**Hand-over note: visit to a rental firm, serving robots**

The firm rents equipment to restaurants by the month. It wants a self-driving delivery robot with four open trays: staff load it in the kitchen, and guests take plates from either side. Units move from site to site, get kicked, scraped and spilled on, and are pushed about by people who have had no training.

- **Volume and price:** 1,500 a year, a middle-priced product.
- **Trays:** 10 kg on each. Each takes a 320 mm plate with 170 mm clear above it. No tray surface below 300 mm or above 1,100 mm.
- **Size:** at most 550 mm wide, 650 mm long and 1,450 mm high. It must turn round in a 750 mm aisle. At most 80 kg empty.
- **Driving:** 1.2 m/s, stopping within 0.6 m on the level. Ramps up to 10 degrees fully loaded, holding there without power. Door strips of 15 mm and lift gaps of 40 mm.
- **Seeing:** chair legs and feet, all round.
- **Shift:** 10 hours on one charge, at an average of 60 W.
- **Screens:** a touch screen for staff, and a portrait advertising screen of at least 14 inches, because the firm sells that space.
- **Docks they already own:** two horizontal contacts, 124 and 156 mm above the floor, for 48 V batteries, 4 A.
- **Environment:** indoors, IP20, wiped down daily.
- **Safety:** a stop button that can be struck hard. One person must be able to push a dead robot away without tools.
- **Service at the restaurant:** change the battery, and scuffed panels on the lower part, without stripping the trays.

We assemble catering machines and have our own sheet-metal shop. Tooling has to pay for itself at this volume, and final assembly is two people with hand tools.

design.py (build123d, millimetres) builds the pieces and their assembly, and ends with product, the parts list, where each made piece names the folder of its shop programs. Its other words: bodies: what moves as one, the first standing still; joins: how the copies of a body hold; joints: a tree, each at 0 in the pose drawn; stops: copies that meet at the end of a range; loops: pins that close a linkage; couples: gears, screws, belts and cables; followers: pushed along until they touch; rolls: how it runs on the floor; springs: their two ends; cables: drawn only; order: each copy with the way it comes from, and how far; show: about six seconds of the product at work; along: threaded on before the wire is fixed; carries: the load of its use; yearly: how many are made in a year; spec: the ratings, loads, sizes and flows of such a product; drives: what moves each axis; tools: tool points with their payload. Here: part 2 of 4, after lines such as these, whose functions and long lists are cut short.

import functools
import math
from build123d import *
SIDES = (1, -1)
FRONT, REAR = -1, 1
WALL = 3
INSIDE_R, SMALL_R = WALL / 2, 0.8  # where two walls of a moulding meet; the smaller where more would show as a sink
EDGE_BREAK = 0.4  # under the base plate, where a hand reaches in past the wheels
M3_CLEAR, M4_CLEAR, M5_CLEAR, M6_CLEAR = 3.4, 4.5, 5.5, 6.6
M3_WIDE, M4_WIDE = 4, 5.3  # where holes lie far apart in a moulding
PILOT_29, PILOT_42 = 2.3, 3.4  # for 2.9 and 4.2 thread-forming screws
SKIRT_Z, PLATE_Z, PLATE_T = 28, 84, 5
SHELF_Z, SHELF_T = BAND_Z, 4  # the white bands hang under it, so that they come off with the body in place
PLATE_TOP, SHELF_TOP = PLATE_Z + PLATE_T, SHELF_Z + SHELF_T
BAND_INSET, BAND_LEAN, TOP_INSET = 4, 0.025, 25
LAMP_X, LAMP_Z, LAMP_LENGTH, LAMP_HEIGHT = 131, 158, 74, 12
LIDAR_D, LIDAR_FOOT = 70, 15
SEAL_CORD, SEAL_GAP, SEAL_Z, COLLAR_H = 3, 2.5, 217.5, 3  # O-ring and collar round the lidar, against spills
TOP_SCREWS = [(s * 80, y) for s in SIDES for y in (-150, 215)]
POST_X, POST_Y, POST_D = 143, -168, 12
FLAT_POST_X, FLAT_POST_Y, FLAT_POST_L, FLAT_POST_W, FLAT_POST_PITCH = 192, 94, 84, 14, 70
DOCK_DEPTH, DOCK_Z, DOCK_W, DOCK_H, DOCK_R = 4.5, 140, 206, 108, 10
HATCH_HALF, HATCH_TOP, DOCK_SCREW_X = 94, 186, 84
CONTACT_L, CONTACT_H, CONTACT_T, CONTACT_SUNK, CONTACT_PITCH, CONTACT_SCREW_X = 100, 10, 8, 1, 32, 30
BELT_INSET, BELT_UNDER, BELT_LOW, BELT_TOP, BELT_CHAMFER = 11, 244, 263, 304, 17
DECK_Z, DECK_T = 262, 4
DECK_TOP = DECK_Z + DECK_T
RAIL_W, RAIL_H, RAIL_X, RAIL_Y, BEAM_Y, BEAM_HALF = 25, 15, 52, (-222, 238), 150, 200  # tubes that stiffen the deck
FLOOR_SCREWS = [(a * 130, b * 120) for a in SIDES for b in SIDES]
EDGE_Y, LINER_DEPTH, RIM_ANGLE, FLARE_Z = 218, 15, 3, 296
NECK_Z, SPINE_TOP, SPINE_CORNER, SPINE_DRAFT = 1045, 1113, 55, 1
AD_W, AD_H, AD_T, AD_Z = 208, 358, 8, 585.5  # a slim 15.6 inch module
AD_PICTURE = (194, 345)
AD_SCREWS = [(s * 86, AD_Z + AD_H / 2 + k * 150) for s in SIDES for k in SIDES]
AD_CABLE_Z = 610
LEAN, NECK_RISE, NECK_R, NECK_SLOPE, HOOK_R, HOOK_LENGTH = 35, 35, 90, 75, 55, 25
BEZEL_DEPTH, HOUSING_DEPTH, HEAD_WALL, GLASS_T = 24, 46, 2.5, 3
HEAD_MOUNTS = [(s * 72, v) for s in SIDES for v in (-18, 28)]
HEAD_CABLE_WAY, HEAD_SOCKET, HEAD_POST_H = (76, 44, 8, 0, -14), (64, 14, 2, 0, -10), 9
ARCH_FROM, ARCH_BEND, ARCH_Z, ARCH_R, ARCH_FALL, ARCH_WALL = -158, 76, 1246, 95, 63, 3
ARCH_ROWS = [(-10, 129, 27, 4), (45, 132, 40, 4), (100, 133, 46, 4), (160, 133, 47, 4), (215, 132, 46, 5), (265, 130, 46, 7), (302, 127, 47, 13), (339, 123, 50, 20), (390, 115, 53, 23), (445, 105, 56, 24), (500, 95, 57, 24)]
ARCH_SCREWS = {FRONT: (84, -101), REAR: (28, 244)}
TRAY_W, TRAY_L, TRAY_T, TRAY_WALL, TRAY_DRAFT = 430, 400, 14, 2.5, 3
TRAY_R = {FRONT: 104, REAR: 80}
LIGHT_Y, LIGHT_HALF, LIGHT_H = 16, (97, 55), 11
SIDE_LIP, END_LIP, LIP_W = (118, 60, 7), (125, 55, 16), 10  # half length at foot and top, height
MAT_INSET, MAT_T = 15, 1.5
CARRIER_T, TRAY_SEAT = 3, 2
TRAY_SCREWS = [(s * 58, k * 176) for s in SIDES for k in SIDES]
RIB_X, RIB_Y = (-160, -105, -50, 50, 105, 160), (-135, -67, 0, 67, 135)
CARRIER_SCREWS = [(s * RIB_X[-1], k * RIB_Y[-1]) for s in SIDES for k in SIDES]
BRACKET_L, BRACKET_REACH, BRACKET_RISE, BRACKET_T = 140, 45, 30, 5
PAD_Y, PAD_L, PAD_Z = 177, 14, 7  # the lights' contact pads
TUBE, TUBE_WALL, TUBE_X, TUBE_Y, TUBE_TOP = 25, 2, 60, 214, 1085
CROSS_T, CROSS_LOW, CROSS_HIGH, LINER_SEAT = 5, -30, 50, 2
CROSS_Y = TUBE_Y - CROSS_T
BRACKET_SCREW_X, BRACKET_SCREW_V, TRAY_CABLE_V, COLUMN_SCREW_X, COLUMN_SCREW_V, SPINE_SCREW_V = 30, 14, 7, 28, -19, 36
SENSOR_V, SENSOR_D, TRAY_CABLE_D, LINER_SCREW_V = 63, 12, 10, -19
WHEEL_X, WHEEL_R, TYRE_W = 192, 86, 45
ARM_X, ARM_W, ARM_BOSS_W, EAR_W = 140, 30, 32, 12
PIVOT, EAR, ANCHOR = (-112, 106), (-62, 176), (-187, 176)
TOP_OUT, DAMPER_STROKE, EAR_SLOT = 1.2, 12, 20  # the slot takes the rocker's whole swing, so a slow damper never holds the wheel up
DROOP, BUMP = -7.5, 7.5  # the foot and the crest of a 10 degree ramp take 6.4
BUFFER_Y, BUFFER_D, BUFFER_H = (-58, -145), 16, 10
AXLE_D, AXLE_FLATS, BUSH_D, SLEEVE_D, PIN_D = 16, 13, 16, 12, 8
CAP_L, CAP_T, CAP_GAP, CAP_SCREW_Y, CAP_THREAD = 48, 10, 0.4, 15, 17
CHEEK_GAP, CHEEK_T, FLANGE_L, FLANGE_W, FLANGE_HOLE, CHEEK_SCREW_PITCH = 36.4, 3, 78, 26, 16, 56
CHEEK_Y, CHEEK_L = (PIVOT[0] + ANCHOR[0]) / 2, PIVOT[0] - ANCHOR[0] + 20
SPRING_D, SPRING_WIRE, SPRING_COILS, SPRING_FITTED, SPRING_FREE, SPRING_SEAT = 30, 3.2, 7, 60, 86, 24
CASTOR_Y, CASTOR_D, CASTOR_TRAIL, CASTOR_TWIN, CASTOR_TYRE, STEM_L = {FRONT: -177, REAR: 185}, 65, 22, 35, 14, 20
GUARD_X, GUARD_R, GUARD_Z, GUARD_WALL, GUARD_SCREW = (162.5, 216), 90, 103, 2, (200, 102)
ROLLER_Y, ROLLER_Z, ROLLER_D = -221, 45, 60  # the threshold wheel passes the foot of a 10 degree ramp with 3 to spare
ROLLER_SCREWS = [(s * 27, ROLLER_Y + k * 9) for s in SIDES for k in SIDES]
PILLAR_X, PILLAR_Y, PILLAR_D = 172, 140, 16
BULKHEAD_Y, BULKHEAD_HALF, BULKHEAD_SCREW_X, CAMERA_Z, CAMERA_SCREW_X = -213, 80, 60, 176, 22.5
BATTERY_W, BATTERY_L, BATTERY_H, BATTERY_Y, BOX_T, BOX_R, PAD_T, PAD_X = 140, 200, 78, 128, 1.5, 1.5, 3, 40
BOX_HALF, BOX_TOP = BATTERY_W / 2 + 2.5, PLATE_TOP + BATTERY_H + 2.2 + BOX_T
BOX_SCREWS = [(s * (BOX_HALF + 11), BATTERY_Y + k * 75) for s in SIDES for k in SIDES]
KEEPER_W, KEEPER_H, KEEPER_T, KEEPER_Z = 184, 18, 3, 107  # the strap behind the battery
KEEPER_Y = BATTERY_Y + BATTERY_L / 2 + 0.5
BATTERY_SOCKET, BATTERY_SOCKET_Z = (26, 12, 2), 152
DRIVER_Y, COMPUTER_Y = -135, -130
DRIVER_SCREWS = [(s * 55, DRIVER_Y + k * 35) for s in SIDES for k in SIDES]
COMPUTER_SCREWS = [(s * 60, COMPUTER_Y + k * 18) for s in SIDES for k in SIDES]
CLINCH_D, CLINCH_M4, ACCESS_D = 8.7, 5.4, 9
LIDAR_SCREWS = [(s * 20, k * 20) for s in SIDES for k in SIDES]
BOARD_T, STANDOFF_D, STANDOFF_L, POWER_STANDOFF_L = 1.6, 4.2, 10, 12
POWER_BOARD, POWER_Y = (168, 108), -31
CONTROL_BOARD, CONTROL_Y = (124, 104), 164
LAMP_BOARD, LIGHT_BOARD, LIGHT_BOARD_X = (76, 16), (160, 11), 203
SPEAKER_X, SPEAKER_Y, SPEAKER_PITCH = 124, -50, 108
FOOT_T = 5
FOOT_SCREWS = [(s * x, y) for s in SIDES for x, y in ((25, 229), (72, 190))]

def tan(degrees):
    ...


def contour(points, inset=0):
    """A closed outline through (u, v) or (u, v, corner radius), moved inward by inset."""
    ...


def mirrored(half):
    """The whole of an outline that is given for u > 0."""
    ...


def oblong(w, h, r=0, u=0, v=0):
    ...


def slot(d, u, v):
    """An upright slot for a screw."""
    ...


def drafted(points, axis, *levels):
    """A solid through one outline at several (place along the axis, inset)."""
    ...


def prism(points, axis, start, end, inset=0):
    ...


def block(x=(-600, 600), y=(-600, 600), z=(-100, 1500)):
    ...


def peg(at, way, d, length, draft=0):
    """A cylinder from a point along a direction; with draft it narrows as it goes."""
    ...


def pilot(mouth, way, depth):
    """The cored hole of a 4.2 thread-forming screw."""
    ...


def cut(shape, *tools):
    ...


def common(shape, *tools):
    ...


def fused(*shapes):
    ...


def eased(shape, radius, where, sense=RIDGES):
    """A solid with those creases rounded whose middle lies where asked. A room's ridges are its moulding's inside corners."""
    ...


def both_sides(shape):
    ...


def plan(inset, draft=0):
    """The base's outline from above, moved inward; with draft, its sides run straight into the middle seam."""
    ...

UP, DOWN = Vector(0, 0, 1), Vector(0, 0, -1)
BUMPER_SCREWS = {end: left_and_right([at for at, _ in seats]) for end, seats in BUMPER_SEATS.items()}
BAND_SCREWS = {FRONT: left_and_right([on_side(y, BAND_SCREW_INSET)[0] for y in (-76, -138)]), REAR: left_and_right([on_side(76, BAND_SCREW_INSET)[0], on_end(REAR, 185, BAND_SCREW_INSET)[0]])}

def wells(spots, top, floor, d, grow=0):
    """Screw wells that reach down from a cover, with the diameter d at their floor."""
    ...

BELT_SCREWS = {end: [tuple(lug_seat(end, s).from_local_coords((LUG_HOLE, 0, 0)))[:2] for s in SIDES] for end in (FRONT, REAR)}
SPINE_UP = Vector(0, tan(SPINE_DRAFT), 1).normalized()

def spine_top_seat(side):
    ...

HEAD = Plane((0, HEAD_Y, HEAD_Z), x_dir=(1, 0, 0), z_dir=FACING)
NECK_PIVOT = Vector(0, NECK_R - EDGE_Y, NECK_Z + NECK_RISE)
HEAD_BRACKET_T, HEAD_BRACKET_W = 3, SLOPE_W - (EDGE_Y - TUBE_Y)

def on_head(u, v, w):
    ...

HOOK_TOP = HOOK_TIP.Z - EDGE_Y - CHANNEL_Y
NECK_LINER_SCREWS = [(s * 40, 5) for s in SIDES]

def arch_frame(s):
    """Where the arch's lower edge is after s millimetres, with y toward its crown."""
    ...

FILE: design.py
@functools.cache
def arch_dome(wall=0):
    wires = []
    for s, half, rise, lean in ARCH_ROWS:
        w, h = half - wall / math.cos(math.radians(lean)), rise - wall
        side = [(share * (w - v * tan(lean)), v) for share, v in ((1, -8), (1, 0.3 * h), (0.99, 0.8 * h), (0.68, 0.98 * h), (0.26, h))]
        crown = Edge.make_bezier(*side, *[(-u, v) for u, v in side[::-1]], weights=[1, 2, 4, 4, 3, 3, 4, 4, 2, 1])
        wires.append(arch_frame(s) * Wire([crown, Edge.make_line(crown @ 1, crown @ 0)]))
    return Solid.make_loft(wires)


def under_arch():
    """All that lies under or beyond the arch's edges."""
    knee = ARCH_BEND + ARCH_R * tan(ARCH_FALL / 2)
    foot = SPINE_TOP + 1
    return prism([(-260, 1000), (380, 1000), (380, foot), (knee + (ARCH_Z - foot) / tan(ARCH_FALL), foot), (knee, ARCH_Z, ARCH_R), (-260, ARCH_Z)], "X", -220, 220)


def arch_seats():
    return [(Vector(s * ARCH_SCREWS[FRONT][0], ARCH_SCREWS[FRONT][1], HOOK_TOP), UP) for s in SIDES] + [(spine_top_seat(s), SPINE_UP) for s in SIDES]


def make_arch():
    with BuildPart() as part:
        add(arch_dome())
        add([arch_dome(ARCH_WALL).moved(Pos(0, 0, -0.01)), under_arch(), block(y=(-300, ARCH_FROM))], mode=Mode.SUBTRACT)
        for at, _ in arch_seats():
            tall = ARCH_WALL + next(hit.Z for hit, _ in arch_dome(ARCH_WALL).find_intersection_points(Axis(at + UP * 60, DOWN)) if hit.Z > at.Z + 8) - at.Z
            add(common(peg(at, UP, 7.6, tall + 6, -0.55), fused(arch_dome(ARCH_WALL / 2), block(z=(at.Z - 1, at.Z + 6)))))
            add(pilot(at, UP, tall - ARCH_WALL - 0.5), mode=Mode.SUBTRACT)
    return part.part


# ---------------------------------------------------------------- trays

TRAY_OUTLINE = mirrored([(TRAY_W / 2, end * TRAY_L / 2, TRAY_R[end]) for end in (FRONT, REAR)])
MAT_OUTLINE = mirrored([(TRAY_W / 2 - MAT_INSET, end * (TRAY_L / 2 - MAT_INSET), TRAY_R[end] - MAT_INSET) for end in (FRONT, REAR)])
MAT_Z = TRAY_T - MAT_T
RIB_TOP = MAT_Z - TRAY_WALL


def hump(half_foot, half_top, low, high, middle=0, r=60):
    """A low rise with long blended ramps, seen from its side."""
    return [(middle - half_foot, low - 8), (middle + half_foot, low - 8), (middle + half_foot, low), (middle + half_top, high, r), (middle - half_top, high, r), (middle - half_foot, low)]


def tray_cone(inset, low, high):
    return drafted(TRAY_OUTLINE, "Z", (low, inset + low * tan(TRAY_DRAFT)), (high, inset + high * tan(TRAY_DRAFT)))


def tray_body(wall=0):
    """The tray's skin, solid, with a raised lip on each edge; or the room in it."""
    inside = drafted(TRAY_OUTLINE, "Z", (TRAY_T - 5, LIP_W + 2 - wall), (41, LIP_W + 0.8 - wall))
    if not wall:
        inside = eased(common(inside, block(z=(TRAY_T, 50))), SMALL_R, lambda at: at.Z < TRAY_T + 1)
    ring = cut(tray_cone(wall, TRAY_T - 4.5, 40), inside)
    side = prism(hump(*SIDE_LIP[:2], TRAY_T, TRAY_T + SIDE_LIP[2], LIGHT_Y, 150), "X", -250, 250, wall)
    end = prism(hump(*END_LIP[:2], TRAY_T, TRAY_T + END_LIP[2], 0, 150), "Y", -250, 250, wall)
    slab, lips = tray_cone(wall, -bool(wall), TRAY_T - wall), [*common(ring, side).solids(), *common(ring, end).solids()]
    if wall == TRAY_WALL:
        slab, lips = eased(slab, SMALL_R, lambda at: at.Z > 0), [eased(lip, SMALL_R, lambda at: at.Z > TRAY_T - wall + 0.1) for lip in lips]
    return cut(fused(slab, *lips), prism(TRAY_OUTLINE, "Z", MAT_Z - wall, TRAY_T + 1, MAT_INSET - 0.5 - wall / 3), *wells(TRAY_SCREWS, TRAY_T, CARRIER_T + TRAY_SEAT * (1 - wall / TRAY_WALL), 10.5, 0.8 * wall))


LENS_OUTLINE = hump(*LIGHT_HALF, 3, LIGHT_H, LIGHT_Y, 120)


def tray_notches():
    """For the two lenses and the lights' cables."""
    return [*both_sides(prism(LENS_OUTLINE, "X", TRAY_W / 2 - 4.5, TRAY_W)), prism(mirrored([(7, -1), (6, RIB_TOP - 0.5, 2)]), "Y", TRAY_L / 2 - 5, TRAY_L)]


def make_tray():
    with BuildPart() as part:
        add(tray_body())
        add(tray_body(TRAY_WALL), mode=Mode.SUBTRACT)
        ribs = [oblong(1.3, 2 * RIB_Y[-1], 0, x, 0) for x in RIB_X] + [oblong(2 * RIB_X[-1], 1.3, 0, 0, y) for y in RIB_Y]
        add([drafted(rib, "Z", (CARRIER_T, 0), (RIB_TOP + 0.5, -0.12)) for rib in ribs])
        stops = [oblong(4, 1.5, 0, s * (TRAY_W / 2 - 6.8), LIGHT_Y + k * 88) for s in SIDES for k in SIDES]  # behind the lenses
        add([drafted(stop, "Z", (CARRIER_T + 1, 0), (TRAY_T + 1.5, -0.15)) for stop in stops])
        add([peg((x, y, CARRIER_T), UP, 6.4, RIB_TOP - CARRIER_T + 0.5, -1) for x, y in CARRIER_SCREWS])
        add([peg((x, y, 0), UP, PILOT_29, RIB_TOP + 0.7) for x, y in CARRIER_SCREWS], mode=Mode.SUBTRACT)
        add([peg((x, y, 0), UP, M5_CLEAR, TRAY_T) for x, y in TRAY_SCREWS], mode=Mode.SUBTRACT)
        add(tray_notches(), mode=Mode.SUBTRACT)
    return part.part


def tray_lens_plug():
    return prism(hump(*LIGHT_HALF, 3, LIGHT_H, 0, 120), "X", TRAY_W / 2 - 6, TRAY_W / 2 + 1, 0.15)


def tray_flank(inset):
    """All that lies outside the tray's left edge, moved inward."""
    return prism([(TRAY_W / 2 - inset - z * tan(TRAY_DRAFT), z) for z in (-40, 60)] + [(300, 60), (300, -40)], "Y", -200, 200)


def make_tray_lens():
    """Built on the tray's left edge, about its own middle."""
    with BuildPart() as part:
        add(cut(tray_lens_plug(), tray_flank(-0.3)))
        add(block(z=(-10, 0)), mode=Mode.SUBTRACT)
        add(cut(block(z=(-1, CARRIER_T)), tray_flank(TRAY_WALL + 0.1)), mode=Mode.SUBTRACT)
        add(cut(block((TRAY_W / 2 - 6, TRAY_W / 2), (-LIGHT_HALF[0] - 3, LIGHT_HALF[0] + 3), (CARRIER_T, LIGHT_H)), tray_flank(TRAY_WALL + 0.1)))  # flange
        add(tray_flank(TRAY_WALL + 1.5), mode=Mode.INTERSECT)
    return part.part


def make_tray_carrier():
    with BuildPart() as part:
        with BuildSketch():
            add(Face(contour(TRAY_OUTLINE, TRAY_WALL + 0.5)))
            with Locations(*TRAY_SCREWS):
                Circle(M5_CLEAR / 2, mode=Mode.SUBTRACT)
            with Locations(*CARRIER_SCREWS):
                Circle(M3_CLEAR / 2, mode=Mode.SUBTRACT)
            with Locations((0, TRAY_L / 2)):
                RectangleRounded(14, TRAY_L - 2 * PAD_Y + PAD_L + 6, 2, mode=Mode.SUBTRACT)  # lowers over the lights' spring pins
        extrude(amount=CARRIER_T)
    return part.part


def make_tray_mat():
    with BuildPart() as part:
        extrude(Face(contour(MAT_OUTLINE)), MAT_T, UP)
    return part.part


def make_tray_bracket():
    """A length of angle, built about its heel; the flat leg points to -y."""
    with BuildPart() as part:
        add(prism([(0, 0), (0, BRACKET_RISE), (-BRACKET_T, BRACKET_RISE), (-BRACKET_T, BRACKET_T), (-BRACKET_REACH, BRACKET_T), (-BRACKET_REACH, 0)], "X", -BRACKET_L / 2, BRACKET_L / 2))
        with BuildSketch(Plane.XZ):
            with Locations(*[(s * BRACKET_SCREW_X, BRACKET_T + BRACKET_SCREW_V) for s in SIDES]):
                Circle(M5_CLEAR / 2)
            with Locations((0, BRACKET_T + TRAY_CABLE_V)):
                Circle(TRAY_CABLE_D / 2)
        extrude(amount=BRACKET_T, mode=Mode.SUBTRACT)
        with Locations(*[(x, y - CROSS_Y, 0) for x, y in TRAY_SCREWS if y > 0]):
            Cylinder(5 / 2, 3 * BRACKET_T, mode=Mode.SUBTRACT)
    return part.part



PITCH = {3: 0.5, 4: 0.7, 5: 0.8, 6: 1, 12: 1.75}
PLATE_TAPS = (3, 4, 5, 6)
BAY_H = SHELF_Z - PLATE_TOP
POST_H = DECK_Z - SHELF_TOP
POST_THREAD, CONTACT_THREAD = 12, 5


def corner_holes(size, y=0):
    return [(s * (size[0] / 2 - 5), y + k * (size[1] / 2 - 5)) for s in SIDES for k in SIDES]


POWER_HOLES = [*corner_holes(POWER_BOARD), (2, 48)]  # the fifth bears the push on the plugs
POWER_SCREWS = [(x, y + POWER_Y) for x, y in POWER_HOLES]
CHEEK_SCREWS = [(s * (ARM_X + j * (CHEEK_GAP / 2 + FLANGE_HOLE)), CHEEK_Y + k * CHEEK_SCREW_PITCH / 2) for s in SIDES for j in SIDES for k in SIDES]
EAR_HOLES = [(s * DOCK_SCREW_X, z) for z in (KEEPER_Z, DOCK_Z) for s in SIDES]
GUARD_SCREWS = [(s * GUARD_SCREW[0], k * GUARD_SCREW[1]) for s in SIDES for k in SIDES]
DECK_NUTS = [(x, end * y) for end in (FRONT, REAR) for x, y in FOOT_SCREWS]
BULKHEAD_SCREWS = [(s * BULKHEAD_SCREW_X, BULKHEAD_Y + FLANGE_HOLE) for s in SIDES]
PILLARS = [(s * PILLAR_X, PILLAR_Y) for s in SIDES]
POST_SCREWS = [(s * POST_X, POST_Y) for s in SIDES] + [(s * FLAT_POST_X, FLAT_POST_Y + k * FLAT_POST_PITCH / 2) for s in SIDES for k in SIDES]
CASTORS = [(s * ARM_X, CASTOR_Y[end]) for end in (FRONT, REAR) for s in SIDES]
BUFFERS = [(s * ARM_X, y) for s in SIDES for y in BUFFER_Y]
LAMP_SCREWS = [(s * LAMP_X + k * (LAMP_BOARD[0] / 2 - 5), LAMP_Z) for s in SIDES for k in SIDES]
SPEAKER_SCREWS = [(s * SPEAKER_X + k * SPEAKER_PITCH / 2, SPEAKER_Y) for s in SIDES for k in SIDES]
CABLE_WAYS = [oblong(FLAT_POST_W - 4, FLAT_POST_PITCH - 18, 3, s * FLAT_POST_X, FLAT_POST_Y) for s in SIDES]


def tapped(at, way, d, depth):
    """A blind thread with its deeper tap drill and the drill's point."""
    core, deep = d - PITCH[d], depth + 2 * PITCH[d]
    point = Solid.make_cone(core / 2, 0, core / 2 / tan(59), Plane(Vector(at) + Vector(way) * deep, z_dir=way))
    return fused(peg(at, way, d, depth), peg(at, way, core, deep), point)


def plate(outline, thickness, holes, windows=()):
    """A flat plate with round holes, given as {diameter: places}, and windows. Holes of the sizes in PLATE_TAPS are tapped."""
    with BuildPart() as part:
        with BuildSketch():
            add(outline)
            for d, spots in holes.items():
                with Locations(*spots):
                    Circle(d / 2, mode=Mode.SUBTRACT)
            for window in windows:
                add(Face(contour(window)), mode=Mode.SUBTRACT)
        extrude(amount=thickness, dir=UP)
    return part.part


def base_plate_blank():
    reach = GUARD_R + GUARD_WALL
    well = [(260, reach), (260, -reach), (GUARD_X[0], -reach, 4), (GUARD_X[0], -42, 4), (118, -42, 6), (118, -24, 6), (86, -24, 8), (86, 36, 8), (GUARD_X[0], 36, 6), (GUARD_X[0], reach, 6)]
    holes = {
        3.6: DRIVER_SCREWS,
        4: BUMPER_SCREWS[FRONT] + BUMPER_SCREWS[REAR] + GUARD_SCREWS,
        STANDOFF_D: POWER_SCREWS,
        M4_CLEAR: BOX_SCREWS,
        5: ROLLER_SCREWS + BUFFERS,
        M6_CLEAR: CHEEK_SCREWS + PILLARS,
        ACCESS_D: COMPUTER_SCREWS + BAND_SCREWS[FRONT][2:] + BAND_SCREWS[REAR][2:],  # for a long driver from below
        12.5: CASTORS[2:],
    }
    noses = [oblong(CHEEK_GAP + 2, 46, 5, x, y - 1) for x, y in CASTORS[:2]]
    return plate(Face(plan(BAND_INSET + WALL + 2)), PLATE_T, holes, [well, [(-p[0], *p[1:]) for p in well], *noses])


def cut_edges(face):
    """A plate's outline and windows, without its round holes."""
    return [wire for wire in face.wires() if len(wire.edges()) > 1]


def make_base_plate():
    with BuildPart() as part:
        add(base_plate_blank())
        chamfer([edge for wire in cut_edges(part.faces().sort_by(Axis.Z)[0]) for edge in wire.edges()], EDGE_BREAK)
    return part.part


def make_shelf():
    outline = Face(plan(16)) - (Face(contour(oblong(600, 200, 0, 0, -248))) - Face(plan(34)))
    holes = {
        3: COMPUTER_SCREWS + LIDAR_SCREWS,
        4: BAND_SCREWS[FRONT] + BAND_SCREWS[REAR] + TOP_SCREWS,
        M6_CLEAR: CHEEK_SCREWS + BULKHEAD_SCREWS + PILLARS + POST_SCREWS,
        16: [(0, 0)],
    }
    windows = [*CABLE_WAYS, oblong(160, 40, 6, 0, -238), *[oblong(62, 130, 15, s * 123, -10) for s in SIDES]]  # none lies over a board
    return plate(outline, SHELF_T, holes, windows)


def make_body_deck():
    holes = {3: SPEAKER_SCREWS, 4: FLOOR_SCREWS + BELT_SCREWS[FRONT] + BELT_SCREWS[REAR], CLINCH_D: DECK_NUTS, M6_CLEAR: POST_SCREWS, LIDAR_D + 8: [(0, 0)]}  # the lidar lifts out through the middle
    vents = [oblong(5, 30, 2.5, s * SPEAKER_X + k * 11, SPEAKER_Y) for s in SIDES for k in range(-3, 4)]
    return plate(Face(plan(BELT_INSET + WALL + 3)), DECK_T, holes, CABLE_WAYS + vents)


def deck_tube(length):
    with BuildPart() as part:
        with BuildSketch():
            RectangleRounded(RAIL_W, RAIL_H, 2 * TUBE_WALL)
            RectangleRounded(RAIL_W - 2 * TUBE_WALL, RAIL_H - 2 * TUBE_WALL, TUBE_WALL, mode=Mode.SUBTRACT)
        extrude(amount=length)
    return part.part


def make_deck_rail():
    """Welded under the deck from one frame's foot to the other's, above the lidar's plane."""
    return deck_tube(RAIL_Y[1] - RAIL_Y[0])


def make_deck_beam():
    """Welded across the deck; it carries the rails' rear ends out to the flat posts."""
    return deck_tube(2 * BEAM_HALF)


CHANNEL_SECTION = [(0, 0, 2 * CHEEK_T), (FLANGE_W, 0), (FLANGE_W, CHEEK_T), (CHEEK_T, CHEEK_T, CHEEK_T), (CHEEK_T, BAY_H - CHEEK_T, CHEEK_T), (FLANGE_W, BAY_H - CHEEK_T), (FLANGE_W, BAY_H), (0, BAY_H, 2 * CHEEK_T)]


def make_cheek():
    """A folded channel between base plate and shelf that fits on either side of an arm."""
    with BuildPart() as part:
        add(prism(CHANNEL_SECTION, "Y", -FLANGE_L / 2, FLANGE_L / 2))
        add(block((0, CHEEK_T), (-CHEEK_L / 2, CHEEK_L / 2), (2 * CHEEK_T, BAY_H - 2 * CHEEK_T)))
        with BuildSketch(Plane.YZ), Locations((0, (PIVOT[1] + ANCHOR[1]) / 2 - PLATE_TOP)), GridLocations(PIVOT[0] - ANCHOR[0], ANCHOR[1] - PIVOT[1], 2, 2):
            Circle(8.4 / 2)
        with BuildSketch(Plane.YZ), Locations((0, BAY_H / 2)):
            RectangleRounded(48, 76, 8)  # for a hook spanner on the damper's preload collar
        extrude(amount=CHEEK_T, mode=Mode.SUBTRACT)
        with BuildSketch(), Locations(*[(FLANGE_HOLE, k * CHEEK_SCREW_PITCH / 2) for k in SIDES]):
            Circle(CLINCH_D / 2)
        extrude(amount=BAY_H, mode=Mode.SUBTRACT)
    return part.part


def make_bulkhead():
    """Hangs from the shelf with the lower camera, and the lamp boards on its wings; driver and computer pass under it."""
    low = LAMP_Z - PLATE_TOP
    with BuildPart() as part:
        add(prism([(0, low), (CHEEK_T, low), *CHANNEL_SECTION[4:]], "X", -BULKHEAD_HALF, BULKHEAD_HALF))
        add(prism(oblong(2 * LAMP_X + LAMP_BOARD[0], 24, 4, 0, low), "Y", 0, CHEEK_T))
        with BuildSketch(Plane.XZ), Locations((0, -PLATE_TOP)):
            with Locations(*LAMP_SCREWS):
                Circle(STANDOFF_D / 2)
            with Locations(*[(s * CAMERA_SCREW_X, CAMERA_Z) for s in SIDES]):
                Circle(M3_CLEAR / 2)
            with Locations((0, CAMERA_Z)):
                Circle(7)
        extrude(amount=-CHEEK_T, mode=Mode.SUBTRACT)
        with BuildSketch(), Locations(*[(s * BULKHEAD_SCREW_X, FLANGE_HOLE) for s in SIDES]):
            Circle(CLINCH_D / 2)
        extrude(amount=BAY_H, mode=Mode.SUBTRACT)
    return part.part


BOX_H, BOX_L, BOX_TAB, BOX_EAR = BOX_TOP - PLATE_TOP, BATTERY_L - 16, (60, 36), (8, 64)
TAB_Y = BATTERY_L / 2 + 1


def make_battery_box():
    """A folded hat over the pack, with a tab in front for its socket and two ears behind for strap and hatch."""
    t, r, brim, ear_y = BOX_T, BOX_R, BOX_HALF + 20, KEEPER_Y - BATTERY_Y
    outer = mirrored([(brim, t), (BOX_HALF, t, r), (BOX_HALF, BOX_H, r + t)])
    inner = mirrored([(brim, 0), (BOX_HALF - t, 0, r + t), (BOX_HALF - t, BOX_H - t, r)])
    tab = [(-TAB_Y - t, BOX_H - BOX_TAB[1]), (-TAB_Y - t, BOX_H, r + t), (0, BOX_H), (0, BOX_H - t), (-TAB_Y, BOX_H - t, r), (-TAB_Y, BOX_H - BOX_TAB[1])]
    ear = [(BOX_HALF - t, 0), (BOX_HALF - t, ear_y, r + t), (brim, ear_y), (brim, ear_y - t), (BOX_HALF, ear_y - t, r), (BOX_HALF, 0)]
    with BuildPart() as part:
        add(prism([*outer, *inner[::-1]], "Y", -BOX_L / 2, BOX_L / 2))
        add(prism(tab, "X", -BOX_TAB[0] / 2, BOX_TAB[0] / 2))
        add(both_sides(prism(ear, "Z", *BOX_EAR)))
        with BuildSketch():
            with Locations(*[(x, y - BATTERY_Y) for x, y in BOX_SCREWS]):
                Circle(CLINCH_M4 / 2)
            with Locations(*corner_holes(CONTROL_BOARD, CONTROL_Y - BATTERY_Y)):
                Circle(STANDOFF_D / 2)
        extrude(amount=BOX_H, mode=Mode.SUBTRACT)
        add([peg((x, ear_y, z - PLATE_TOP), (0, -1, 0), CLINCH_M4, t) for x, z in EAR_HOLES], mode=Mode.SUBTRACT)
        add(prism(oblong(*BATTERY_SOCKET, 0, BATTERY_SOCKET_Z - PLATE_TOP), "Y", -TAB_Y - t, -TAB_Y), mode=Mode.SUBTRACT)
    return part.part


def make_battery_stop():
    return plate(Face(contour(oblong(KEEPER_W, KEEPER_H, 4))), KEEPER_T, {M4_CLEAR: [(s * DOCK_SCREW_X, 0) for s in SIDES]})


PAD_OUTLINE = oblong(10, 80, 3)  # two narrow strips press with 35 N, so that the pack slides at about 70


def make_battery_pad():
    return plate(Face(contour(PAD_OUTLINE)), PAD_T, {})


def guard_cone(wall=0):
    """The mudguard's arch, which is open toward the side; or the room in it."""
    r, rise = GUARD_R + GUARD_WALL, GUARD_Z + GUARD_R + GUARD_WALL - PLATE_TOP
    lean = lambda z: (z - PLATE_TOP) * tan(1)
    low, high, far = PLATE_TOP - 20, PLATE_TOP + rise, GUARD_X[1] + 40 * bool(wall)
    leg = lambda z: r + 0.5 - (z - PLATE_TOP) * tan(3)
    arch = mirrored([(leg(low), low), (leg(high), high, r - 2)])
    across = [(GUARD_X[0] + lean(low), low), (far - lean(low), low), (far - lean(high + 5), high + 5), (GUARD_X[0] + lean(high + 5), high + 5)]
    return common(prism(arch, "X", 100, 300, wall), prism(across, "Y", -120, 120, wall))


def axle_notch():
    return prism(mirrored([(17.5, PLATE_TOP - 1), (16, GUARD_Z + 16, 15)]), "X", GUARD_X[0] - 4, GUARD_X[0] + 2 * GUARD_WALL)

def make_mudguard():
    with BuildPart() as part:
        add(guard_cone())
        add(drafted(oblong(16, 2 * GUARD_SCREW[1] + 14, 4, GUARD_SCREW[0]), "Z", (PLATE_TOP, 0), (PLATE_TOP + WALL, 0.1)))
        room = eased(guard_cone(GUARD_WALL), GUARD_WALL / 2, lambda at: at.X < GUARD_X[1] and at.Z > PLATE_TOP)
        add([room, block(z=(0, PLATE_TOP)), axle_notch()], mode=Mode.SUBTRACT)
        with Locations(*[(x, y, PLATE_TOP) for x, y in GUARD_SCREWS[:2]]):
            Cylinder(M4_WIDE / 2, 3 * WALL, mode=Mode.SUBTRACT)
    return part.part


def round_post(d, length):
    with BuildPart() as part:
        Cylinder(d / 2, length, align=(Align.CENTER, Align.CENTER, Align.MIN))
        chamfer(part.edges().filter_by(GeomType.CIRCLE), 0.5)
        add([tapped((0, 0, 0), UP, 6, POST_THREAD), tapped((0, 0, length), DOWN, 6, POST_THREAD)], mode=Mode.SUBTRACT)
    return part.part


def make_pillar():
    return round_post(PILLAR_D, BAY_H)


def make_front_post():
    return round_post(POST_D, POST_H)


def make_flat_post():
    """A hollow extrusion: the trunk cables cross the lidar slot inside it."""
    with BuildPart() as part:
        with BuildSketch():
            RectangleRounded(FLAT_POST_W, FLAT_POST_L, 2)
            RectangleRounded(FLAT_POST_W - 4, FLAT_POST_PITCH - 12, 2, mode=Mode.SUBTRACT)
            with GridLocations(0, FLAT_POST_PITCH, 1, 2):
                Circle((6 - PITCH[6]) / 2, mode=Mode.SUBTRACT)
        extrude(amount=POST_H)
        add([peg((0, k * FLAT_POST_PITCH / 2, z), way, 6, POST_THREAD) for k in SIDES for z, way in ((0, UP), (POST_H, DOWN))], mode=Mode.SUBTRACT)
    return part.part


def make_contact_bar():
    with BuildPart() as part:
        Box(CONTACT_L, CONTACT_H, CONTACT_T, align=(Align.CENTER, Align.CENTER, Align.MIN))
        add([tapped((k * CONTACT_SCREW_X, 0, 0), UP, 3, CONTACT_THREAD) for k in (-1, 0, 1)], mode=Mode.SUBTRACT)
    return part.part


# ---------------------------------------------------------------- suspension


def at_rest(y, z, angle):
    """The point of the arm that comes to (y, z) when it has swung by angle."""
    spot = Vector(y - PIVOT[0], z - PIVOT[1]).rotate(Axis.Z, -angle)
    return PIVOT[0] + spot.X, PIVOT[1] + spot.Y


BUFFER_TOP, NOSE_Y, NOSE_HALF, ARM_STOCK = PLATE_TOP + BUFFER_H, CASTOR_Y[FRONT], 15, 0.8
CAP_Z = WHEEL_R - AXLE_FLATS / 2
SOLE_Z = CAP_Z + CAP_GAP
ARM_OUTLINE = [
    (26, SOLE_Z - ARM_STOCK, 1), (-26, SOLE_Z - ARM_STOCK, 1), (*at_rest(-42, BUFFER_TOP, DROOP), 8), (*at_rest(-76, BUFFER_TOP, DROOP), 8), (PIVOT[0] + 13, 93, 8), (PIVOT[0] - 13, 93, 8),
    (*at_rest(-133, BUFFER_TOP, BUMP), 8), (*at_rest(-158, BUFFER_TOP, BUMP), 4), (NOSE_Y + NOSE_HALF, PLATE_Z - ARM_STOCK, 1), (NOSE_Y - NOSE_HALF, PLATE_Z - ARM_STOCK, 1),
    (NOSE_Y - NOSE_HALF, 130, 14), (-92, 147, 10), (EAR[0] - EAR_SLOT - 9.5, 185.5, 9), (EAR[0] + 9.5, 185.5, 9), (-38, 158, 25), (26, 130, 16),
]  # fmt: skip
# Pockets between the middle lines of rim and ribs; the ribs cross, against the twist of the overhung wheel
THROAT, CREST, HEEL, SHOULDER, REAR_CROSS, FRONT_CROSS = (-41, 110), (-38, 156), (6, 136), (-90.5, 145), (-19, 121), (-72, 133)
SEAT, NAPE, CHOP = (0, SOLE_Z + 3), (-150, 135), (-133, 105)
ARM_POCKETS = [
    [SEAT, REAR_CROSS, HEEL, (24, 128, 14), (24, SEAT[1])],
    [SEAT, (-26, SEAT[1]), THROAT, REAR_CROSS],
    [REAR_CROSS, CREST, HEEL],
    [THROAT, FRONT_CROSS, CREST, REAR_CROSS],
    [THROAT, (-76, 106), (PIVOT[0] + 9, 93), (PIVOT[0] + 9, PIVOT[1] + 7.5), FRONT_CROSS],
    [PIVOT, (PIVOT[0] - 9, PIVOT[1]), (PIVOT[0] - 9, 93), CHOP, NAPE, SHOULDER, FRONT_CROSS],
    [CHOP, (-160, 108), (NOSE_Y + NOSE_HALF - 2, PLATE_Z + 3), (NOSE_Y - NOSE_HALF + 2, PLATE_Z + 3), (NOSE_Y - NOSE_HALF + 2, 128, 12), NAPE],
    [FRONT_CROSS, SHOULDER, (EAR[0] - EAR_SLOT - 7.5, 183, 7), (EAR[0] + 8, 183, 7), CREST],
]
PIVOT_BOSS_D, PIVOT_CORE, EAR_BOSS_D, EAR_CORE, EAR_SLOT_W = 24, 14.4, 17, 7, PIN_D + 0.1
ARM_THREADS = [(NOSE_Y, PLATE_Z, 12, STEM_L + 3), *[(s * CAP_SCREW_Y, SOLE_Z, 6, CAP_THREAD) for s in SIDES]]  # y, z, size, depth
ARM_WALL, CAST_DRAFT = 4, 1.5


def axle_seat(stock=0):
    """Open below, so that the motor goes in with its plug on; it fits the axle of a 6.5 inch hub motor."""
    half = AXLE_D / 2 + 0.05 - stock
    return mirrored([(half, SOLE_Z - 20), (half, WHEEL_R + AXLE_FLATS / 2 - stock, *[2] * bool(stock))])


def ear_slot(d):
    """The damper's pin bears on its rear end, and runs forward in it when the rocker droops."""
    return oblong(EAR_SLOT + d, d, d / 2, EAR[0] - EAR_SLOT / 2, EAR[1])


def thread_cores(below=0):
    """The cored holes that are drilled and tapped for castor stem and axle cap."""
    return [peg((0, y, z - below), UP, d - PITCH[d] - 0.8 + 2 * below * tan(1), below + depth + PITCH[d], 1) for y, z, d, depth in ARM_THREADS]


def arm_blank():
    """The rocker as cast: a web with a rim, ribs and bosses, drafted from its middle plane."""
    lean, web = tan(CAST_DRAFT), ARM_WALL / 2
    body = drafted(ARM_OUTLINE, "X", (-ARM_W / 2, ARM_W / 2 * lean), (0, 0), (ARM_W / 2, ARM_W / 2 * lean))
    with BuildPart() as part:
        add(body)
        for s in SIDES:
            for pocket in ARM_POCKETS:
                add(drafted([(*corner, 3.4)[:3] for corner in pocket], "X", (s * web, web + 0.9), (s * (web + 0.7), web + 0.2), (s * (ARM_W / 2 + 1), web - 0.3)), mode=Mode.SUBTRACT)
            add(drafted(oblong(80, 60, 0, EAR[0], EAR[1] + 12), "X", (s * (EAR_W / 2 - 0.5), 0), (s * (ARM_W / 2 + 1), -1)), mode=Mode.SUBTRACT)  # room for the damper's fork
            add([peg((0, *PIVOT), (s, 0, 0), PIVOT_BOSS_D, ARM_BOSS_W / 2, CAST_DRAFT), peg((s * web, *PIVOT), (s, 0, 0), PIVOT_BOSS_D + 1.4, 0.9, 45)])
            add(peg((0, *PIVOT), (s, 0, 0), PIVOT_CORE, ARM_BOSS_W / 2 + 1, -CAST_DRAFT), mode=Mode.SUBTRACT)
            add([drafted(ear_slot(EAR_BOSS_D), "X", (0, 0), (s * EAR_W / 2, EAR_W / 2 * lean)), drafted(ear_slot(EAR_BOSS_D), "X", (s * web, -0.7), (s * (web + 0.9), 0.2))])
            add(drafted(ear_slot(EAR_CORE), "X", (0, 0), (s * EAR_W, -EAR_W * lean)), mode=Mode.SUBTRACT)
            add(drafted(axle_seat(1), "X", (0, -ARM_WALL - 2.5), (s * ARM_BOSS_W / 2, ARM_BOSS_W / 2 * lean - ARM_WALL - 2.5)))  # the saddle round the axle
        for y, z, d, depth in ARM_THREADS:
            r, top = 0.75 * d + 1, z + depth + 3 * PITCH[d]
            add(Pos(0, y) * turned([(0, z + 1), (r, z + 1), (r, top, 3), (0, top + r / 2)]))
        add(thread_cores(2), mode=Mode.SUBTRACT)
        rise = SOLE_Z - ARM_STOCK
        add(drafted(oblong(80, 40, 0, 0, rise - 20), "X", (-ARM_W, -ARM_W * lean), (0, 0), (ARM_W, -ARM_W * lean)), mode=Mode.SUBTRACT)
        add(drafted(axle_seat(1), "X", (-ARM_W, -ARM_W * lean), (0, 0), (ARM_W, -ARM_W * lean)), mode=Mode.SUBTRACT)
    return part.part


def make_suspension_arm():
    with BuildPart() as part:
        add(arm_blank())
        add([block(y=(-40, 40), z=(0, SOLE_Z)), block(y=(NOSE_Y - 30, NOSE_Y + 30), z=(0, PLATE_Z)), prism(axle_seat(), "X", -ARM_W, ARM_W)], mode=Mode.SUBTRACT)
        add([peg((-ARM_BOSS_W, *PIVOT), (1, 0, 0), BUSH_D, 2 * ARM_BOSS_W), prism(ear_slot(EAR_SLOT_W), "X", -ARM_W, ARM_W)], mode=Mode.SUBTRACT)
        add([tapped((0, y, z), UP, d, depth) for y, z, d, depth in ARM_THREADS], mode=Mode.SUBTRACT)
    return part.part


def make_axle_cap():
    """Presses the axle's flats into the seat, and stands clear of the rocker."""
    with BuildPart() as part:
        Box(ARM_W, CAP_L, CAP_T, align=(Align.CENTER, Align.CENTER, Align.MAX))
        with GridLocations(0, 2 * CAP_SCREW_Y, 1, 2):
            Hole(M6_CLEAR / 2)
    return part.part


def turned(profile):
    """A round piece from its (radius, z) outline."""
    with BuildPart() as part:
        with BuildSketch(Plane.XZ):
            add(Face(contour(profile)))
        revolve(axis=Axis.Z)
    return part.part


SLEEVE_R, SLEEVE_BORE = (SLEEVE_D - 0.04) / 2, 8.2


def make_pivot_sleeve():
    return turned([(SLEEVE_BORE / 2, 0), (SLEEVE_R - 0.5, 0), (SLEEVE_R, 0.5), (SLEEVE_R, CHEEK_GAP - 0.5), (SLEEVE_R - 0.5, CHEEK_GAP), (SLEEVE_BORE / 2, CHEEK_GAP)])


FORK_W = 22
PIN_R, PIN_HEAD, PIN_GROOVE, PIN_L = (PIN_D - 0.04) / 2, (12, 2.5), (6, FORK_W + 0.3, 0.75), FORK_W + 3.5  # groove for a DIN 6799 clip


def make_clevis_pin():
    (head_d, head_h), (groove_d, groove_z, groove_w) = PIN_HEAD, PIN_GROOVE
    groove = [(PIN_R, groove_z), (groove_d / 2, groove_z), (groove_d / 2, groove_z + groove_w), (PIN_R, groove_z + groove_w)]
    return turned([(0, -head_h), (head_d / 2, -head_h), (head_d / 2, 0), (PIN_R, 0), *groove, (PIN_R, PIN_L - 0.6), (PIN_R - 0.6, PIN_L), (0, PIN_L)])


def ring(bore, d, start, end):
    return turned([(bore / 2, start), (d / 2, start), (d / 2, end), (bore / 2, end)])


def make_suspension_spring():  # the coil's envelope: 7.9 N/mm and 205 N as fitted, which add 100 N at the tyre
    return ring(SPRING_D - 2 * SPRING_WIRE, SPRING_D, 0, SPRING_FITTED)


# ---------------------------------------------------------------- frames

TUBE_FOOT = DECK_TOP + FOOT_T


def make_upright():
    with BuildPart() as part:
        with BuildSketch():
            RectangleRounded(TUBE, TUBE, 2 * TUBE_WALL)
            RectangleRounded(TUBE - 2 * TUBE_WALL, TUBE - 2 * TUBE_WALL, TUBE_WALL, mode=Mode.SUBTRACT)
        extrude(amount=TUBE_TOP - TUBE_FOOT)
    return part.part


def make_frame_foot():
    return plate(Face(contour(mirrored([(86, 178, 6), (86, TUBE_Y + TUBE + 3.5, 6)]))), FOOT_T, {M6_CLEAR: FOOT_SCREWS})


def make_cross_plate():
    """Serves both frames: it takes a tray bracket, the liner and either shell."""
    holes = {
        4: [(0, SPINE_SCREW_V), *[(s * TUBE_X, LINER_SCREW_V) for s in SIDES]],
        5: [(s * BRACKET_SCREW_X, BRACKET_SCREW_V) for s in SIDES],
        TRAY_CABLE_D + 3: [(0, TRAY_CABLE_V)],  # clears the barb of the tray's connector
    }
    slots = [slot(M4_CLEAR + 0.5, s * COLUMN_SCREW_X, COLUMN_SCREW_V) for s in SIDES]
    return plate(Face(contour(mirrored([(TUBE_X + 8, CROSS_LOW, 3), (TUBE_X + 8, CROSS_HIGH, 3)]))), CROSS_T, holes, slots)


HEAD_BRACKET_HALF, HEAD_BRACKET_LOW, HEAD_BRACKET_END = 84, 1040, 40


def make_head_bracket():
    t = HEAD_BRACKET_T
    knees = [(-TUBE_Y + d, NECK_PIVOT.Z + (NECK_R - (EDGE_Y - TUBE_Y) - d) * tan(LEAN / 2)) for d in (0, t)]
    tips = [on_head(0, HEAD_BRACKET_END, HEAD_BRACKET_W - d) for d in (0, t)]
    section = [(-TUBE_Y, HEAD_BRACKET_LOW), (*knees[0], 2 * t), (tips[0].Y, tips[0].Z), (tips[1].Y, tips[1].Z), (*knees[1], t), (t - TUBE_Y, HEAD_BRACKET_LOW)]
    with BuildPart() as part:
        add(prism(section, "X", -HEAD_BRACKET_HALF, HEAD_BRACKET_HALF))
        with BuildSketch(HEAD.offset(HEAD_BRACKET_W)):
            with Locations(*HEAD_MOUNTS):
                Circle(M4_CLEAR / 2)
            with Locations(*NECK_LINER_SCREWS):
                Circle(3 / 2)
        extrude(amount=-t, mode=Mode.SUBTRACT)
    return part.part


# ---------------------------------------------------------------- boards


def board(size, holes=()):
    return plate(Face(contour(oblong(*size, 2))), BOARD_T, {3.2: holes} if holes else {})


def make_power_board():
    return board(POWER_BOARD, POWER_HOLES)


def make_controller_board():
    return board(CONTROL_BOARD, corner_holes(CONTROL_BOARD))


LAMP_BOARD_HOLES = [(k * (LAMP_BOARD[0] / 2 - 5), 0) for k in SIDES]


def make_lamp_board():
    return board(LAMP_BOARD, LAMP_BOARD_HOLES)


def make_tray_light_board():
    return board(LIGHT_BOARD)


# ---------------------------------------------------------------- bought units

AXLE_SEAT = ARM_X + ARM_BOSS_W / 2 - WHEEL_X  # the axle's shoulder, from the middle of the wheel
AXLE_COLLAR = AXLE_SEAT - ARM_BOSS_W - 0.2
AXLE_END = AXLE_COLLAR - 4
AXLE_BORE, LEAD_PORT_D, LEAD_PORT_Z = 7.5, 5, -5  # the lead's way up the axle, and the cross hole by which its cores come out between encoder and spider
STATOR_D, STACK, OVERHANG, SLOTS, POLES = 108, 34, 3.5, 27, 30
SLOT_R, TOOTH_W, SLOT_MOUTH, SLOT_LINER = (41, 53), 5, 2.5, 0.2  # the stack is insulated 0.5 mm electrical steel
YOKE_D = (116, 123)
HUB_BEARINGS, HUB_INSIDE, HUB_WALL = (-25, 21), (-21.5, 33), 3
BRAKE_D, DISC_Z, DISC_T = 112, 28, 3
LEVER_L, LEVER_W, LEVER_T, LEVER_Z, LEVER_SWING = 45, 10, 2.5, AXLE_SEAT + 2, 20  # the brake's hand release, between rocker and mudguard
LEVER_STOP, LEVER_MID, RELEASE_CABLE_D = LEVER_L * math.sin(math.radians(LEVER_SWING)) + LEVER_W / 2, LEVER_Z + LEVER_T / 2, 4


def stator_slots(inset=0):
    """The room for the coils, between teeth with parallel sides."""
    lean = 180 / SLOTS
    side = [(r, r * tan(lean) - (TOOTH_W / 2 + inset) / math.cos(math.radians(lean))) for r in (SLOT_R[0] + inset, SLOT_R[1] - inset)]
    with BuildSketch() as slots, PolarLocations(0, SLOTS):
        Polygon(*[(r, -w) for r, w in side], *side[::-1], align=None)
    return slots.sketch


def make_hub_motor_stator():
    """Hollow axle, spider and slotted stack; the axle points to -z, and its flats lie between two collars. A plate on it has a stop for the release cable's sheath on either hand."""
    r, half, stub = AXLE_D / 2, STACK / 2, HUB_BEARINGS[1]
    axle = [(0, AXLE_END), (10, AXLE_END), (10, AXLE_COLLAR), (r, AXLE_COLLAR), (r, AXLE_SEAT), (11, AXLE_SEAT), (11, -26), (10, -26), (10, -13), (13, -13)]
    stack = [(13, -2), (38, -2), (38, -half), (STATOR_D / 2, -half), (STATOR_D / 2, half), (38, half), (38, 2), (13, 2)]
    with BuildPart() as part:
        add(turned([*axle, *stack, (13, stub), (10, stub), (10, stub + 12), (0, stub + 12)]))
        add([block(y=(s * AXLE_FLATS / 2, s * 20), z=(AXLE_COLLAR, AXLE_SEAT)) for s in SIDES], mode=Mode.SUBTRACT)
        add(prism(mirrored([(14, -14, 12), (LEVER_STOP + 3, LEVER_L - 8), (LEVER_STOP + 3, LEVER_L + 6, 2)]), "Z", AXLE_SEAT + 0.3, LEVER_Z - 0.1))
        add([block((s * LEVER_STOP, s * (LEVER_STOP + 3)), (LEVER_L - 8, LEVER_L + 4), (LEVER_Z - 1, LEVER_Z + LEVER_T + 1.2)) for s in SIDES])
        add(ring(20, 24, LEVER_Z + LEVER_T + 0.1, LEVER_Z + LEVER_T + 1.2))
        add(peg((-40, LEVER_L - 1, LEVER_MID + 0.5), (1, 0, 0), RELEASE_CABLE_D + 0.1, 80), mode=Mode.SUBTRACT)
        add(peg((0, 0, AXLE_END), UP, AXLE_BORE, LEAD_PORT_Z + 1 - AXLE_END), mode=Mode.SUBTRACT)
        add(peg((-15, 0, LEAD_PORT_Z), (1, 0, 0), LEAD_PORT_D, 30), mode=Mode.SUBTRACT)
        with BuildSketch():
            add(stator_slots())
            with PolarLocations(STATOR_D / 2, SLOTS):
                Rectangle(4, SLOT_MOUTH)
        extrude(amount=half, both=True, mode=Mode.SUBTRACT)
    return part.part


def make_hub_motor_winding():
    with BuildPart() as part:
        extrude(stator_slots(SLOT_LINER), amount=STACK / 2, both=True)
        add([ring(2 * SLOT_R[0], 2 * SLOT_R[1], s * STACK / 2, s * (STACK / 2 + OVERHANG)) for s in SIDES])
    return part.part


def make_hub_motor_encoder():
    return ring(26, 60, -11, -8)


def make_hub_motor_brake():
    """Coil body and armature on the spider: springs clamp the disc until the coil pulls."""
    return turned([(14, 2), (37, 2), (37, 22), (BRAKE_D / 2, 22), (BRAKE_D / 2, DISC_Z - 0.2), (26, DISC_Z - 0.2), (26, 19), (14, 19)])


def make_hub_motor_lever():
    """Turns on the axle; pulled either way, its ball ramp lifts the armature off the disc, and the brake's springs bring it back."""
    with BuildPart() as part:
        with BuildSketch(Plane.XY.offset(LEVER_Z)):
            Circle(15)
            with Locations((0, LEVER_L / 2)):
                SlotCenterToCenter(LEVER_L, LEVER_W, rotation=90)
            Circle(11.05, mode=Mode.SUBTRACT)
        extrude(amount=LEVER_T)
    return part.part


def make_hub_motor_disc():
    return ring(60, 116, DISC_Z, DISC_Z + DISC_T)


def make_hub_motor_rotor():
    """The shell with its two end shields."""
    (near, far), (first, second) = HUB_INSIDE, HUB_BEARINGS
    (bore, seat), half = (d / 2 for d in YOKE_D), STACK / 2
    rim = [(bore, far), (bore, half), (seat, half), (seat, -half), (bore, -half), (bore, near)]
    inside = [(0, far + 1), (21, far + 1), (21, second), (24, second), (25, far), *rim, (26, near), (24, first + 12), (21, first + 12), (21, first)]
    return turned([*inside, (30, first), (34, near - HUB_WALL + 1), (64, near - HUB_WALL + 1), (68, -21), (68, 21), (62, 25), (62, far + HUB_WALL, 4), (0, far + HUB_WALL)])


def make_hub_motor_yoke():
    """The steel ring, cast into the shell, that closes the flux behind the magnets"""
    return ring(*YOKE_D, -STACK / 2, STACK / 2)


def make_hub_motor_magnets():
    with BuildPart() as part:
        add(ring(STATOR_D + 1.4, YOKE_D[0], -STACK / 2, STACK / 2))
        with BuildSketch(), PolarLocations(STATOR_D / 2, POLES):
            Rectangle(6, 1)
        extrude(amount=STACK / 2, both=True, mode=Mode.SUBTRACT)
    return part.part


def make_hub_motor_bearing():  # size 6004, sealed
    return turned([(10.02, 0), (13, 0), (13, 0.5), (18, 0.5), (18, 0), (21, 0), (21, 12), (18, 12), (18, 11.5), (13, 11.5), (13, 12), (10.02, 12)])


def make_tyre():
    half = TYRE_W / 2
    return turned([(68, -half + 1.5), (72, -half), (WHEEL_R, -half + 2, 13), (WHEEL_R, half - 2, 13), (72, half), (68, half - 1.5)])


DAMPER_L, PISTON = EAR[0] - ANCHOR[0], (48, 54)


def make_damper_body():
    """Eye at the origin, pointing to +z; its collar sets the preload, and its piston tops out on the rod's guide."""
    low, high = PISTON[0] - DAMPER_STROKE, PISTON[1] + TOP_OUT
    with BuildPart() as part:
        add(turned([(0, 8), (10, 8), (10, SPRING_SEAT - 6), (17, SPRING_SEAT - 6), (17, SPRING_SEAT), (10, SPRING_SEAT), (10, 68), (4.05, 68), (4.05, high), (8.05, high), (8.05, low), (0, low)]))
        Cylinder(11, 16, rotation=(0, 90, 0))
        Cylinder(8.5, CHEEK_GAP - 0.4, rotation=(0, 90, 0))
        Cylinder(SLEEVE_D / 2, CHEEK_GAP, rotation=(0, 90, 0), mode=Mode.SUBTRACT)
    return part.part


ROD_SHOULDER, ROD_THREAD = SPRING_SEAT + SPRING_FITTED, 8


def make_damper_rod():
    return turned([(0, PISTON[0]), (8, PISTON[0]), (8, PISTON[1]), (4, PISTON[1]), (4, ROD_SHOULDER), (3, ROD_SHOULDER), (3, ROD_SHOULDER + ROD_THREAD), (0, ROD_SHOULDER + ROD_THREAD)])


def make_damper_fork():
    """Screws onto the rod behind the spring, and is its seat."""
    with BuildPart() as part:
        add(ring(6, SPRING_D + 1, ROD_SHOULDER, ROD_SHOULDER + 4))
        add(prism(mirrored([(8, ROD_SHOULDER + 3), (8, DAMPER_L + 8, 7.9)]), "X", -FORK_W / 2, FORK_W / 2))
        add(block((-EAR_W / 2 - 0.2, EAR_W / 2 + 0.2), z=(ROD_SHOULDER + ROD_THREAD, DAMPER_L + 10)), mode=Mode.SUBTRACT)
        add(peg((0, 0, ROD_SHOULDER), UP, 6, ROD_THREAD), mode=Mode.SUBTRACT)
        add(peg((-FORK_W, 0, DAMPER_L), (1, 0, 0), PIN_D, 2 * FORK_W), mode=Mode.SUBTRACT)
    return part.part


def make_pivot_bush():
    r = (BUSH_D + 0.04) / 2  # r7, in a bore reamed to H7
    return turned([(SLEEVE_D / 2, -14), (r - 0.5, -14), (r, -13.5), (r, 0), (11, 0), (11, 2), (SLEEVE_D / 2, 2)])


CONNECTOR_BACK, CONNECTOR_Y = BRACKET_T + CROSS_T + 2, CROSS_Y - BRACKET_T


def make_tray_connector():
    """Snaps into the bracket and lies on its leg, with four spring pins that look up; the harness plugs into its stem before the bracket goes on."""
    r, reach, top = TRAY_CABLE_D / 2 - 0.05, CONNECTOR_Y - PAD_Y, PAD_Z - TRAY_CABLE_V
    with BuildPart() as part:
        add(turned([(0, -CONNECTOR_BACK), (r - 0.4, -CONNECTOR_BACK), (r + 0.4, -BRACKET_T - 0.6), (r + 0.4, -BRACKET_T), (r, -BRACKET_T), (r, 0), (6, 0), (6, 1.5, 0.7), (0, 1.5)]))
        add(block((-5, 5), (0.1 - TRAY_CABLE_V, top - 2), (0.5, reach + PAD_L / 2)))
        add([peg((s * 2.5, top - 2, reach + k * 3), (0, 1, 0), 1.5, 2) for s in SIDES for k in SIDES])
    return part.part


def make_tray_contact():
    """Four gilt pads on the tray's leads, which land on the spring pins as the tray is lowered."""
    return case((12, PAD_L, RIB_TOP - PAD_Z), 1)


def snap_socket(outline, panel, front, back):
    """A panel socket: its flange stands on z = 0, and two barbs catch behind the panel."""
    w, h, r = outline[:3]
    with BuildPart() as part:
        add([prism(oblong(w, h, r), "Z", -back, front, 0.1), prism(oblong(w, h, r), "Z", 0, 1.5, -1.5)])
        add(prism(mirrored([(w / 2 - 0.5, -panel - 4), (w / 2 + 0.5, -panel - 0.5), (w / 2 + 0.5, -panel)]), "Y", -h / 4, h / 4))
    return part.part


BATTERY_MATE, HEAD_MATE = 10, 9


def make_battery_socket():
    return snap_socket(BATTERY_SOCKET, BOX_T, BATTERY_MATE + 1.5, 8)


def head_plug_body(inset):
    """A keyed body with a latch on each side."""
    w, h = HEAD_SOCKET[0] - 4 - 2 * inset, HEAD_SOCKET[1] - 4 - 2 * inset
    keyed = [(w / 2, -h / 2), (w / 2, h / 4), (w / 2 - h / 4, h / 2), (-w / 2, h / 2), (-w / 2, -h / 2)]
    return fused(prism(keyed, "Z", -HEAD_MATE - 4, -inset), prism(mirrored([(w / 2 + 0.5, -4 + inset), (w / 2 - 0.2, -1)]), "Y", -2 + inset, 2 - inset))


def make_head_socket():
    with BuildPart() as part:
        add(snap_socket(HEAD_SOCKET, HEAD_WALL, 1.5, HEAD_MATE))
        add(head_plug_body(0), mode=Mode.SUBTRACT)
    return part.part


def make_head_plug():
    with BuildPart() as part:
        add(head_plug_body(0.05))
    return part.part


def make_ring_terminal():
    with BuildPart() as part:
        add([ring(3.2, 6.5, 0, 0.8), block((2.5, 9), (-2, 2), (0, 0.8)), peg((8, 0, 0), UP, 4, 8)])
    return part.part


def make_lidar_seal():
    with BuildPart() as part:
        Torus((LIDAR_D + SEAL_CORD) / 2, SEAL_CORD / 2)
    return part.part


def make_buffer():
    return turned([(0, -PLATE_T), (2.5, -PLATE_T), (2.5, 0), (BUFFER_D / 2, 0), (BUFFER_D / 2, BUFFER_H, 1), (0, BUFFER_H)])


def make_castor_stem():
    with BuildPart() as part:
        add(turned([(0, PLATE_Z - 40), (7, PLATE_Z - 40), (7, PLATE_Z - 37), (5.5, PLATE_Z - 37), (5.5, PLATE_Z - 9), (16, PLATE_Z - 9), (16, PLATE_Z - 5), (6, PLATE_Z - 5), (6, PLATE_Z + STEM_L), (0, PLATE_Z + STEM_L)]))
        with BuildSketch(Plane.XY.offset(PLATE_Z)):
            RegularPolygon(12, 6, major_radius=False)
        extrude(amount=-5)
    return part.part


def make_castor_fork():
    axle = CASTOR_D / 2
    with BuildPart() as part:
        add(turned([(0, 26), (10.5, 26, 4), (10.5, CASTOR_D + 2), (16, CASTOR_D + 4), (16, PLATE_Z - 9.05), (0, PLATE_Z - 9.05)]))
        add(prism([(-4, 26), (CASTOR_TRAIL, 16, 14), (CASTOR_TRAIL + 24, axle, 14), (CASTOR_TRAIL + 8, CASTOR_D - 4, 20), (-4, CASTOR_D + 1)], "X", -10, 10))
        add([peg((0, 0, PLATE_Z - 40.1), UP, 14.2, 3.2), peg((0, 0, PLATE_Z - 40), UP, 11.06, 40), peg((-20, CASTOR_TRAIL, axle), (1, 0, 0), 8.06, 40)], mode=Mode.SUBTRACT)
    return part.part


def make_castor_wheels():
    r, inner, outer = CASTOR_D / 2, (CASTOR_TWIN - CASTOR_TYRE) / 2, (CASTOR_TWIN + CASTOR_TYRE) / 2
    half = [(4, 10.1), (8, 10.1), (8, inner), (r, inner, 3), (r, outer, 4), (r - 8, outer), (r - 9, outer - 1), (0, outer - 1)]
    return turned([*half, *[(p[0], -p[1], *p[2:]) for p in half[::-1]]])


def make_threshold_fork():
    with BuildPart() as part:
        add(prism(oblong(68, 32, 4), "Z", PLATE_Z - 2.5, PLATE_Z))
        for s in SIDES:
            add(prism(mirrored([(10, ROLLER_Z - 10, 9), (16, PLATE_Z - 1)]), "X", s * 12.1, s * 14.6))
        add(peg((-15, 0, ROLLER_Z), (1, 0, 0), 8, 30))
        add([peg((x, y - ROLLER_Y, PLATE_Z), DOWN, M5_CLEAR, 3) for x, y in ROLLER_SCREWS], mode=Mode.SUBTRACT)
    return part.part


def make_threshold_wheel():
    return turned([(4.03, -12), (8, -12), (8, -11), (ROLLER_D / 2, -11, 5), (ROLLER_D / 2, 11, 5), (8, 11), (8, 12), (4.03, 12)])


def case(size, r, holes=(), d=3, depth=5):
    """A bought unit's box on z = 0, with tapped holes in that face."""
    with BuildPart() as part:
        with BuildSketch():
            RectangleRounded(*size[:2], r)
        extrude(amount=size[2])
        for spot in holes:
            add(peg((*spot, 0), UP, d, depth), mode=Mode.SUBTRACT)
    return part.part


def eared(size, ears, holes, at=0):
    """A bought unit's box with a flange that screws pass through."""
    with BuildPart() as part:
        add(case(size, 2))
        add(prism(oblong(*ears[:2], 2), "Z", at, at + ears[2]))
        add([peg((*spot, at), UP, M3_CLEAR, ears[2]) for spot in holes], mode=Mode.SUBTRACT)
    return part.part


AD_HOLES = [(x, z - AD_Z - AD_H / 2) for x, z in AD_SCREWS]
COMPUTER_HOLES = [(x, y - COMPUTER_Y) for x, y in COMPUTER_SCREWS]
CAMERA_HOLES = [(s * CAMERA_SCREW_X, 0) for s in SIDES]
DRIVER_HOLES = [(x, y - DRIVER_Y) for x, y in DRIVER_SCREWS]
DRIVER_SIZE, COMPUTER_SIZE, COMPUTER_EAR = (130, 94, 31), (110, 100, 40), 2.5


def make_ad_display():
    with BuildPart() as part:
        add(case((AD_W, AD_H, AD_T), 1.5, AD_HOLES, depth=4))
        add(socket((0, AD_CABLE_Z - AD_Z - AD_H / 2, 0), (0, 0, -1), 14, 6))
        with BuildSketch(Plane.XY.offset(AD_T)):
            Rectangle(*AD_PICTURE)
        extrude(amount=-0.3, mode=Mode.SUBTRACT)
    return part.part


SOCKET_L = 8
DRIVER_SOCKETS, DRIVER_CAN_X = {"left": (61, 20), "right": (-61, 20), "power": (-61, -25)}, -8
